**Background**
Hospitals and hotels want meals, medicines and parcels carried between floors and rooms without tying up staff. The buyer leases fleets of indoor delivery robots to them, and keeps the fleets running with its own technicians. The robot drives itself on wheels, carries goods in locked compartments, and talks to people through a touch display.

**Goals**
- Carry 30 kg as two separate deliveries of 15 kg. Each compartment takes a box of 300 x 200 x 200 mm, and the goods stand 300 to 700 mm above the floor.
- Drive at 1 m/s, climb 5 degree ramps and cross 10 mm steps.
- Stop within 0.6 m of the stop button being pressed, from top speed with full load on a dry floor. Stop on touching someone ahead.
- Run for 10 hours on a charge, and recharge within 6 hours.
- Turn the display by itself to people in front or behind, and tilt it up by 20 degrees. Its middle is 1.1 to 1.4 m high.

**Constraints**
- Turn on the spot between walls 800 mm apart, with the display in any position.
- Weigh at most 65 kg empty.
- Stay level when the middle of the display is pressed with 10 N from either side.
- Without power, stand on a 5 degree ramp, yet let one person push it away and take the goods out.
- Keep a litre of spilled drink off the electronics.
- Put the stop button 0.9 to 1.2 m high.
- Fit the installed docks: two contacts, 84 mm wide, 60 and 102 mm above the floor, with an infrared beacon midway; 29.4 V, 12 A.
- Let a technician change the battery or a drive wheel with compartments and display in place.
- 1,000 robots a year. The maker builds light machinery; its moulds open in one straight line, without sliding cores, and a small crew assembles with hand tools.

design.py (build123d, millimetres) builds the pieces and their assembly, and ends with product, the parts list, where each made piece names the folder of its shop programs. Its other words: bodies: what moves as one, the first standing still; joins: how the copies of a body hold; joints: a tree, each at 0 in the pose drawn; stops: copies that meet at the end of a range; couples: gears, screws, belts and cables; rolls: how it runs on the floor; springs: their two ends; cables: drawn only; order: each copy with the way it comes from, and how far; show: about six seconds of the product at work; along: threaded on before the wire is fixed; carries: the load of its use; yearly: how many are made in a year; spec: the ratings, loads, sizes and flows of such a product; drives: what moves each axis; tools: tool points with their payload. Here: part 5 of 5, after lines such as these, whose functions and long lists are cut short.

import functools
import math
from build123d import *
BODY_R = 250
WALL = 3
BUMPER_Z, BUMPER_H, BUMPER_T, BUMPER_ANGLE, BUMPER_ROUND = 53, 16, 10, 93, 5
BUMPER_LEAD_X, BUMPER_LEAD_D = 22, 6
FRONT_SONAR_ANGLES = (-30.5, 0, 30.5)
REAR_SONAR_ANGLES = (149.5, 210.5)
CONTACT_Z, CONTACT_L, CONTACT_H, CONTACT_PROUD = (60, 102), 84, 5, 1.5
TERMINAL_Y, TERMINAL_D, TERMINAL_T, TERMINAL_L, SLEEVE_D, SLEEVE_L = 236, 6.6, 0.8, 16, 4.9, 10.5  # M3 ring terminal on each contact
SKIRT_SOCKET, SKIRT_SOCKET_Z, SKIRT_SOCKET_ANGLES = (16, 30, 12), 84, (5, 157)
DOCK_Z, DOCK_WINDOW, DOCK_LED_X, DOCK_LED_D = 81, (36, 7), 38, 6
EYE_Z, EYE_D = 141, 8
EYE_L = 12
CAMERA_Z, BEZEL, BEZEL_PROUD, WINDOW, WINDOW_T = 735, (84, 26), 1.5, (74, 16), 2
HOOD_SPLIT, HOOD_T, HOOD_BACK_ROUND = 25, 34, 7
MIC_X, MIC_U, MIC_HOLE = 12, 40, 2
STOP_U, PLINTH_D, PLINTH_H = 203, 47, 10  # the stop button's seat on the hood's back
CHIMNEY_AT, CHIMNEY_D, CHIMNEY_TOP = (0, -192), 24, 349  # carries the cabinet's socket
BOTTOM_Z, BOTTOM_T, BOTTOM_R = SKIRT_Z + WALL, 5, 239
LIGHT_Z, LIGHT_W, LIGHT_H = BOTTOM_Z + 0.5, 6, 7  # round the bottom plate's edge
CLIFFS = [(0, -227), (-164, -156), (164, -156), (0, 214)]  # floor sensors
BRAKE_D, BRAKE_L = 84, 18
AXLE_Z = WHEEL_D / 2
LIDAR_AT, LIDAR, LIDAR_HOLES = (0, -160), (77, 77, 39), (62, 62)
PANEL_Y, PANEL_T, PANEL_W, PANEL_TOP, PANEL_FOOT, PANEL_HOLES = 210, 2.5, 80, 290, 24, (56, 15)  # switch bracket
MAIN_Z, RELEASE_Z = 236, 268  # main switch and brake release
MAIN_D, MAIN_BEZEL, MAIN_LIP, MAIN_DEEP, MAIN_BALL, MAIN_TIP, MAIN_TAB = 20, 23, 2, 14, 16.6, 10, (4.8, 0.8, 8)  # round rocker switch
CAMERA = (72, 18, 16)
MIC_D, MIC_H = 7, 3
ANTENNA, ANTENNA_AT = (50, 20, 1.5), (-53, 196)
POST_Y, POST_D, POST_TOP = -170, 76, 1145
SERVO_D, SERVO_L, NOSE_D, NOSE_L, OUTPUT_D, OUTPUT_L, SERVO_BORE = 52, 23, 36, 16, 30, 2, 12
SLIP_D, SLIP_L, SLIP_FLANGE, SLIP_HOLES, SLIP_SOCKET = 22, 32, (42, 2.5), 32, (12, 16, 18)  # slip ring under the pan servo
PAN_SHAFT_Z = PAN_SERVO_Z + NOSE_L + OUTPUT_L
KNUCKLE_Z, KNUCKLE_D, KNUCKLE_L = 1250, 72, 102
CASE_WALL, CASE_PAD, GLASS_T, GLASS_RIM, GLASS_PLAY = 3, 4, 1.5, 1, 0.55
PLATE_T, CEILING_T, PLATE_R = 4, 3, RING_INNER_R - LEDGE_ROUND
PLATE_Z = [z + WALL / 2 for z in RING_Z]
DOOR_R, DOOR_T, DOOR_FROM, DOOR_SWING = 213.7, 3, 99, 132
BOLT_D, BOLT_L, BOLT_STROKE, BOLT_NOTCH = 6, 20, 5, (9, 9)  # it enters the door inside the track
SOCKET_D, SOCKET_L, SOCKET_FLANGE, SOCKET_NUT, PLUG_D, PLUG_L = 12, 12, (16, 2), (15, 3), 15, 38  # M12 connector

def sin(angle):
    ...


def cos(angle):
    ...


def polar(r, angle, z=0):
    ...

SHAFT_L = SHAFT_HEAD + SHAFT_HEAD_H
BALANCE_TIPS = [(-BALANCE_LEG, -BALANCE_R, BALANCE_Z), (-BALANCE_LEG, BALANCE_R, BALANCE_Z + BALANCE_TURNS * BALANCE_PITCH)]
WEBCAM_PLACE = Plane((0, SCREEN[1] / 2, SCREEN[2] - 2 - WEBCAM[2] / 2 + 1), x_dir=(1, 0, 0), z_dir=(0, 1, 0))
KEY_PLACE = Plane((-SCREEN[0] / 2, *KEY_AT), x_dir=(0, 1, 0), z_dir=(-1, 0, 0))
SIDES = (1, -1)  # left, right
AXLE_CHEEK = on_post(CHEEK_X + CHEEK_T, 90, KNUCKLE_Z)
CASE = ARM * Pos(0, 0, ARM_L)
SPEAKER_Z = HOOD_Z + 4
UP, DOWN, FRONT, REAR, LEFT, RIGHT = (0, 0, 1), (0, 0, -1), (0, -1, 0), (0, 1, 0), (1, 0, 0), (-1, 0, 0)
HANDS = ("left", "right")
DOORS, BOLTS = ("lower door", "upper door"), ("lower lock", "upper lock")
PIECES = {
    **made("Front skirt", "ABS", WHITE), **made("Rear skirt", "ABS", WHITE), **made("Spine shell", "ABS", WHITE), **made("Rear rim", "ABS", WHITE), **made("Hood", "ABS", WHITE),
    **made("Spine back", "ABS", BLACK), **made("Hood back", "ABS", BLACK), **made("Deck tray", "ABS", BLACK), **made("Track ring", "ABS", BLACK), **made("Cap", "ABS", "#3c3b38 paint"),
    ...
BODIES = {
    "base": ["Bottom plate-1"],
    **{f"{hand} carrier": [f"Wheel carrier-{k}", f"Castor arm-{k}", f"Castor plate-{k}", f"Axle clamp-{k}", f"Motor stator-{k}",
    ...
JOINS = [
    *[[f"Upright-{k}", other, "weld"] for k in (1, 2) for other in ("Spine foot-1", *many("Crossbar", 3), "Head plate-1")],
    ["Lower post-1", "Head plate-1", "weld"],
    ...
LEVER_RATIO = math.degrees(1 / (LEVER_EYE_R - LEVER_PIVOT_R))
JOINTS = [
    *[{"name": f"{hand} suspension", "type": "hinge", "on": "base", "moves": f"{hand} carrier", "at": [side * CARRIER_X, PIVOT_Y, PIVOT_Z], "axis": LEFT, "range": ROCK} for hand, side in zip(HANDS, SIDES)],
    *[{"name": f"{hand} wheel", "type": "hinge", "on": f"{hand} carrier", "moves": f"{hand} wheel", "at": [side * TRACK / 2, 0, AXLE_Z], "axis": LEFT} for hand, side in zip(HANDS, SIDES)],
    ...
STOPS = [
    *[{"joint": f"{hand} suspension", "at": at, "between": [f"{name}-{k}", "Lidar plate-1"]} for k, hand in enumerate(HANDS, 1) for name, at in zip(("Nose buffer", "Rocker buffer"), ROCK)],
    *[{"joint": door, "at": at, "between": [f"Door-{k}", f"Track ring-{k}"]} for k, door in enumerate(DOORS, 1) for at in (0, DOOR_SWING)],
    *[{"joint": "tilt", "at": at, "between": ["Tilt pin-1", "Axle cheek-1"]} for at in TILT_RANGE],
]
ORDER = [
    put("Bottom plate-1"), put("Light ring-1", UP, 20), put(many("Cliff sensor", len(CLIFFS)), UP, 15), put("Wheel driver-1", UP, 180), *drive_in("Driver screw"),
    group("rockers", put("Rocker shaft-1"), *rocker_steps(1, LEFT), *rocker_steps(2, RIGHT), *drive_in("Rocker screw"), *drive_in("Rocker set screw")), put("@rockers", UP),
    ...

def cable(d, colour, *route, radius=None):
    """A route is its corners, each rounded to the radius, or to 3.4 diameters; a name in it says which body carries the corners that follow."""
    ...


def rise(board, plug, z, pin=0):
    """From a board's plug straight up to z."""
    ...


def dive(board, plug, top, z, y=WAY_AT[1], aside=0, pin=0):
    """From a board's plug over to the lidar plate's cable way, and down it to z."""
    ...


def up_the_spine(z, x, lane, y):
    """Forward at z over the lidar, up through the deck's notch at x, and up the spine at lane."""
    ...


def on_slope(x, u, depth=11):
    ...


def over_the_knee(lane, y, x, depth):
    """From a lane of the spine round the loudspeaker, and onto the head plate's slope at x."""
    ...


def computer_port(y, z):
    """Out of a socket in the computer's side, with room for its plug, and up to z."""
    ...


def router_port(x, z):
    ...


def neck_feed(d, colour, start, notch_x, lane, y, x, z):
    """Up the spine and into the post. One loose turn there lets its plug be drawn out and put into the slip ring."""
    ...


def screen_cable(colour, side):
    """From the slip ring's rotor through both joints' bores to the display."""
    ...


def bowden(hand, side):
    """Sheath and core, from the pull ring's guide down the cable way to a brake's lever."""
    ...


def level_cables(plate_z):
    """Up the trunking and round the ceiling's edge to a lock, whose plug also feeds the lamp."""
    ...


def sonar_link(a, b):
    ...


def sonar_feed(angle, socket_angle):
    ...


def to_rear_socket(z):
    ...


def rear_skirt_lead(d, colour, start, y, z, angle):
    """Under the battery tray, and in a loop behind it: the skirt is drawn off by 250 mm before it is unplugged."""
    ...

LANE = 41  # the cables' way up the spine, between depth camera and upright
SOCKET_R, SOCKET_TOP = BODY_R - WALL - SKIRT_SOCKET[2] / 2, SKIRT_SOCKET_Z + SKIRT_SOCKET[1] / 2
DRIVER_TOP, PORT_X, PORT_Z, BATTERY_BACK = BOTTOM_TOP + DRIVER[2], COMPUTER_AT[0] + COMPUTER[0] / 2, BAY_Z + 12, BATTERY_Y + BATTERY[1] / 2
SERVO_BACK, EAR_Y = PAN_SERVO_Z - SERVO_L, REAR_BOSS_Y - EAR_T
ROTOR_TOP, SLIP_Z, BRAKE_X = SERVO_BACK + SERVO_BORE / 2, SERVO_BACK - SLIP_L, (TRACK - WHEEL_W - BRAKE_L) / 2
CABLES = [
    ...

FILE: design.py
    *[cable(3, "yellow", *dive("power", "brakes", 246, 185, 38, pin=2.5 * side), (side * BRAKE_X, 38, 185), f"{hand} carrier", (side * BRAKE_X, BRAKE_D / 2 * sin(30), AXLE_Z + BRAKE_D / 2 * cos(30)))
      for hand, side in zip(HANDS, SIDES)],
    *[lead for hand, side in zip(HANDS, SIDES) for lead in bowden(hand, side)],
    cable(3, "yellow", *dive("power", "driver inputs", 254, DRIVER_TOP, 29, 70)),
    cable(3, "grey", *dive("control", "driver", 238, DRIVER_TOP, 24, -4)),
    cable(4, "red", *rise("power", "computer", 256), *computer_port(-6, 256)[::-1]),
    cable(3, "red", *rise("power", "router", 251), *router_port(-156, 251)[::-1]),
    cable(4, "red", *rise("power", "main", MAIN_Z + 3.5), (-111, 166, MAIN_Z + 3.5), (0, 170, MAIN_Z + 3.5), (0, PANEL_Y - MAIN_DEEP - MAIN_TAB[2], MAIN_Z + 3.5)),
    cable(6, "grey", *rise("power", "link", 262), *rise("control", "link", 262)[::-1]),
    cable(3, "grey", *rise("control", "computer", 246), *computer_port(-16, 246)[::-1]),
    cable(5, "blue", *router_port(-169, 256), *computer_port(-28, 256)[::-1]),
    cable(4, "black", (LIDAR[0] / 2, LIDAR_AT[1], PORT_Z), (135, LIDAR_AT[1], PORT_Z), (135, -42, PORT_Z), (PORT_X, -42, PORT_Z)),
    # The front skirt's lead lies in a loop over the castors, and lets the skirt come off by 300 mm.
    cable(4, "grey", *dive("power", "front skirt", 243, 180, 32, 53), (10, -105, 180), (10, -105, 135), (-90, -105, 135), (-90, -150, 135), (90, -150, 135), (90, -190, 135),
          *[polar(r, SKIRT_SOCKET_ANGLES[0], z) for r, z in ((217, 135), (217, SKIRT_SOCKET_Z), (SOCKET_R - SKIRT_SOCKET[2] / 2, SKIRT_SOCKET_Z))]),
    cable(2.5, "black", (BUMPER_LEAD_X, -240, SOCKET_TOP - SKIRT_SOCKET[1]), (BUMPER_LEAD_X, -240, BUMPER_Z), (BUMPER_LEAD_X, -249.2, BUMPER_Z)),
    sonar_feed(FRONT_SONAR_ANGLES[1], SKIRT_SOCKET_ANGLES[0]), sonar_feed(REAR_SONAR_ANGLES[0], SKIRT_SOCKET_ANGLES[1]),
    *[sonar_link(a, b) for angles in (FRONT_SONAR_ANGLES, REAR_SONAR_ANGLES) for a, b in zip(angles, angles[1:])],
    rear_skirt_lead(7, "red", dive("power", "charge", 240, 78, 24, 128), 212, 127, SKIRT_SOCKET_ANGLES[1]),
    rear_skirt_lead(4, "grey", [*dive("control", "rear skirt", 250, 88, 24, -20), (10, 24, 88)], 219, 134, SKIRT_SOCKET_ANGLES[1] - 1.2),
    *[cable(3.5, colour, *[(x, y, z + (CONTACT_H + SLEEVE_D) / 2) for x, y in ((TERMINAL_L, TERMINAL_Y), (28, TERMINAL_Y), (40, 222))], *to_rear_socket(SKIRT_SOCKET_Z + up))
      for colour, z, up in zip(("black", "red"), CONTACT_Z, (-10, 10))],
    cable(3, "grey", (20, EAR_Y, DOCK_Z), (20, 217, DOCK_Z), *to_rear_socket(DOCK_Z)),
    cable(3, "grey", (0, BODY_R - EYE_L, EYE_Z), (0, 226, EYE_Z), *[polar(SOCKET_R + 4, SKIRT_SOCKET_ANGLES[1] + 1.2, z) for z in (EYE_Z, SOCKET_TOP)]),
    *[cable(2.5, "black", *dive("control", "cliffs", 238, z, pin=3 * k - 4), (84 + 3 * k, -182, z), *[(0.9 * at[0], -182, z)] * bool(k), (*at, z), (*at, BOTTOM_Z + EYE_L))
      for k, (at, z) in enumerate(zip(CLIFFS, (190, 186, 190)))],
    cable(2.5, "black", *dive("control", "cliffs", 238, 70, pin=5), (15, 38, 70), (*CLIFFS[3], 70), (*CLIFFS[3], BOTTOM_Z + EYE_L)),
    cable(2.5, "black", *dive("control", "ring", 238, 48, aside=-7), (85, 42, 48), (25, 42, 48), *[polar(BOTTOM_R + LIGHT_W / 2, 174, z) for z in (48, LIGHT_Z + LIGHT_H)]),
    cable(4, "white", *rise("control", "cabinet", 274), (*CHIMNEY_AT, 274), (*CHIMNEY_AT, CHIMNEY_TOP - WALL - SOCKET_FLANGE[1])),
    *[lead for z in PLATE_Z[1:] for lead in level_cables(z)],
    cable(2.5, "black", "screen", *[tuple((CASE * Location(WEBCAM_PLACE) * Pos(0, 0, z)).position) for z in (-CASE_WALL - 0.5, -18)]),
    *[cable(1, "black", "screen", *[tuple((CASE * Location(KEY_PLACE) * Pos(x, -1.5, z)).position) for z in (-CASE_WALL - 1, -8.5)]) for x in SIDES],
    cable(4, "black", *computer_port(-54, 262), (0, -95, 262), (0, -238, 262), (0, -238, CAMERA_Z - CAMERA[1] / 2)),
    cable(2, "black", *computer_port(-64, 266), *up_the_spine(266, -14, 3 - LANE, -236.5), (3 - LANE, -236.5, SPEAKER_Z), (-16.8, -236.5, SPEAKER_Z)),
    *[cable(1.5, "black", *computer_port(-72 + side, 269), *up_the_spine(269, side - 19, 3 - LANE, side - 240), *over_the_knee(3 - LANE, side - 240, side * MIC_X, 13),
            on_slope(side * MIC_X, MIC_U - 8, 10), on_slope(side * MIC_X, MIC_U, WALL + MIC_H + 0.3)) for side in SIDES],
    cable(2.5, "black", *router_port(-182, 272), *up_the_spine(272, -31, -LANE - 3, -236), *over_the_knee(-LANE - 3, -236, -LANE - 4, 15), on_slope(-LANE - 5, 50, 13),
          on_slope(-LANE - 5, ANTENNA_AT[1], 13), on_slope(-LANE - 5, ANTENNA_AT[1], HOOD_T - WALL - ANTENNA[2])),
    cable(3.5, "yellow", *rise("power", "stop", 275), *up_the_spine(275, -25, -LANE - 1, -240), *over_the_knee(-LANE - 1, -240, 4 - LANE, 15), on_slope(-LANE, 50, 13),
          on_slope(-LANE, STOP_U - 6.7, 13), on_slope(-5.8, STOP_U - 6.7, 13)),
    neck_feed(4.5, "red", rise("power", "neck", 290), 26, LANE + 1, -240, 2.2, SLIP_Z + 6),
    neck_feed(3.5, "blue", computer_port(-84, 272), 18, LANE - 2, -236.5, -2.4, SLIP_Z + 12),
    cable(3.5, "red", (0, POST_Y - 20, SLIP_Z + SLIP_SOCKET[2]), (0, POST_Y - 20, SERVO_BACK)),
    cable(2.5, "red", "neck", (0, POST_Y + 2.5, ROTOR_TOP), (0, POST_Y + 2.5, PAN_SHAFT_Z + SHAFT_L), (-3, POST_Y, 1198), (-23, POST_Y, 1210), (-29, POST_Y, KNUCKLE_Z - SERVO_D / 2)),
    screen_cable("red", 1), screen_cable("blue", -1),
]

product = {
    "name": "Indoor delivery robot",
    "yearly": 1000,
    "pieces": PIECES,
    "bodies": BODIES,
    "joins": JOINS,
    "joints": JOINTS,
    "stops": STOPS,
    "couples": [{"follows": f"{hand} brake lever", "drive": "brake release", "ratio": LEVER_RATIO, "cable": True} for hand in HANDS],
    "springs": [
        {"copy": "Balance spring-1", **{end: [body, tuple((AXLE_CHEEK * Pos(tip)).position)] for end, body, tip in zip(("from", "to"), ("neck", "screen"), BALANCE_TIPS)}},
    ],
    "drives": [
        *[{"joint": f"{hand} wheel", "by": [f"Motor stator-{k}", f"Motor wheel-{k}"], "rated": 6, "peak": 18, "speed": 830, "brake": True} for k, hand in enumerate(HANDS, 1)],
        *[{"joint": joint, "by": [f"Servo case-{k}", f"Servo output-{k}"], "rated": 2.3, "peak": 6.9, "speed": 120} for k, joint in enumerate(("pan", "tilt"), 1)],
        *[{"joint": lock, "by": [f"Lock case-{k}", f"Lock bolt-{k}"], "rated": 1.5, "peak": 1.5, "speed": 100} for k, lock in enumerate(BOLTS, 1)],
    ],
    "rolls": {"along": FRONT, "wheels": [*[[f"{hand} wheel", f"Motor tyre-{k}"] for k, hand in enumerate(HANDS, 1)], *[[f"castor wheel {k}", f"Castor wheel-{k}"] for k in range(1, 5)]]},
    "tools": [{"on": "Shelf plate-1", "at": [0, 0, PLATE_Z[1] + PLATE_T], "payload_kg": 30}],
    "carries": [{"on": [copy], "newtons": 150} for copy in ("Floor plate-1", "Shelf plate-1")],
    "cables": CABLES,
    "order": ORDER,
    # The robot unlocks each door, which is then slid by hand. It drives off with the display turned to the rear.
    "show": [
        {"light": True, "seconds": 0.3},
        {"move": {"pan": -50, "tilt": 20, "upper lock": BOLT_STROKE}, "seconds": 0.8},
        {"move": {"pan": 180, "tilt": 10, "upper door": DOOR_SWING, "lower lock": BOLT_STROKE}, "seconds": 1.6},
        {"move": {"lower door": DOOR_SWING}, "seconds": 0.7},
        {"move": {"upper door": 0, "lower door": 0}, "seconds": 0.8},
        {"move": {"upper lock": 0, "lower lock": 0}, "seconds": 0.2},
        {"move": {"roll": 600}, "seconds": 1.6},
        {"move": {"pan": 0, "tilt": 0}, "seconds": 1.3},
    ],
    "spec": {"grams": 55000, "volts": 25.9, "run_hours": 10},
}
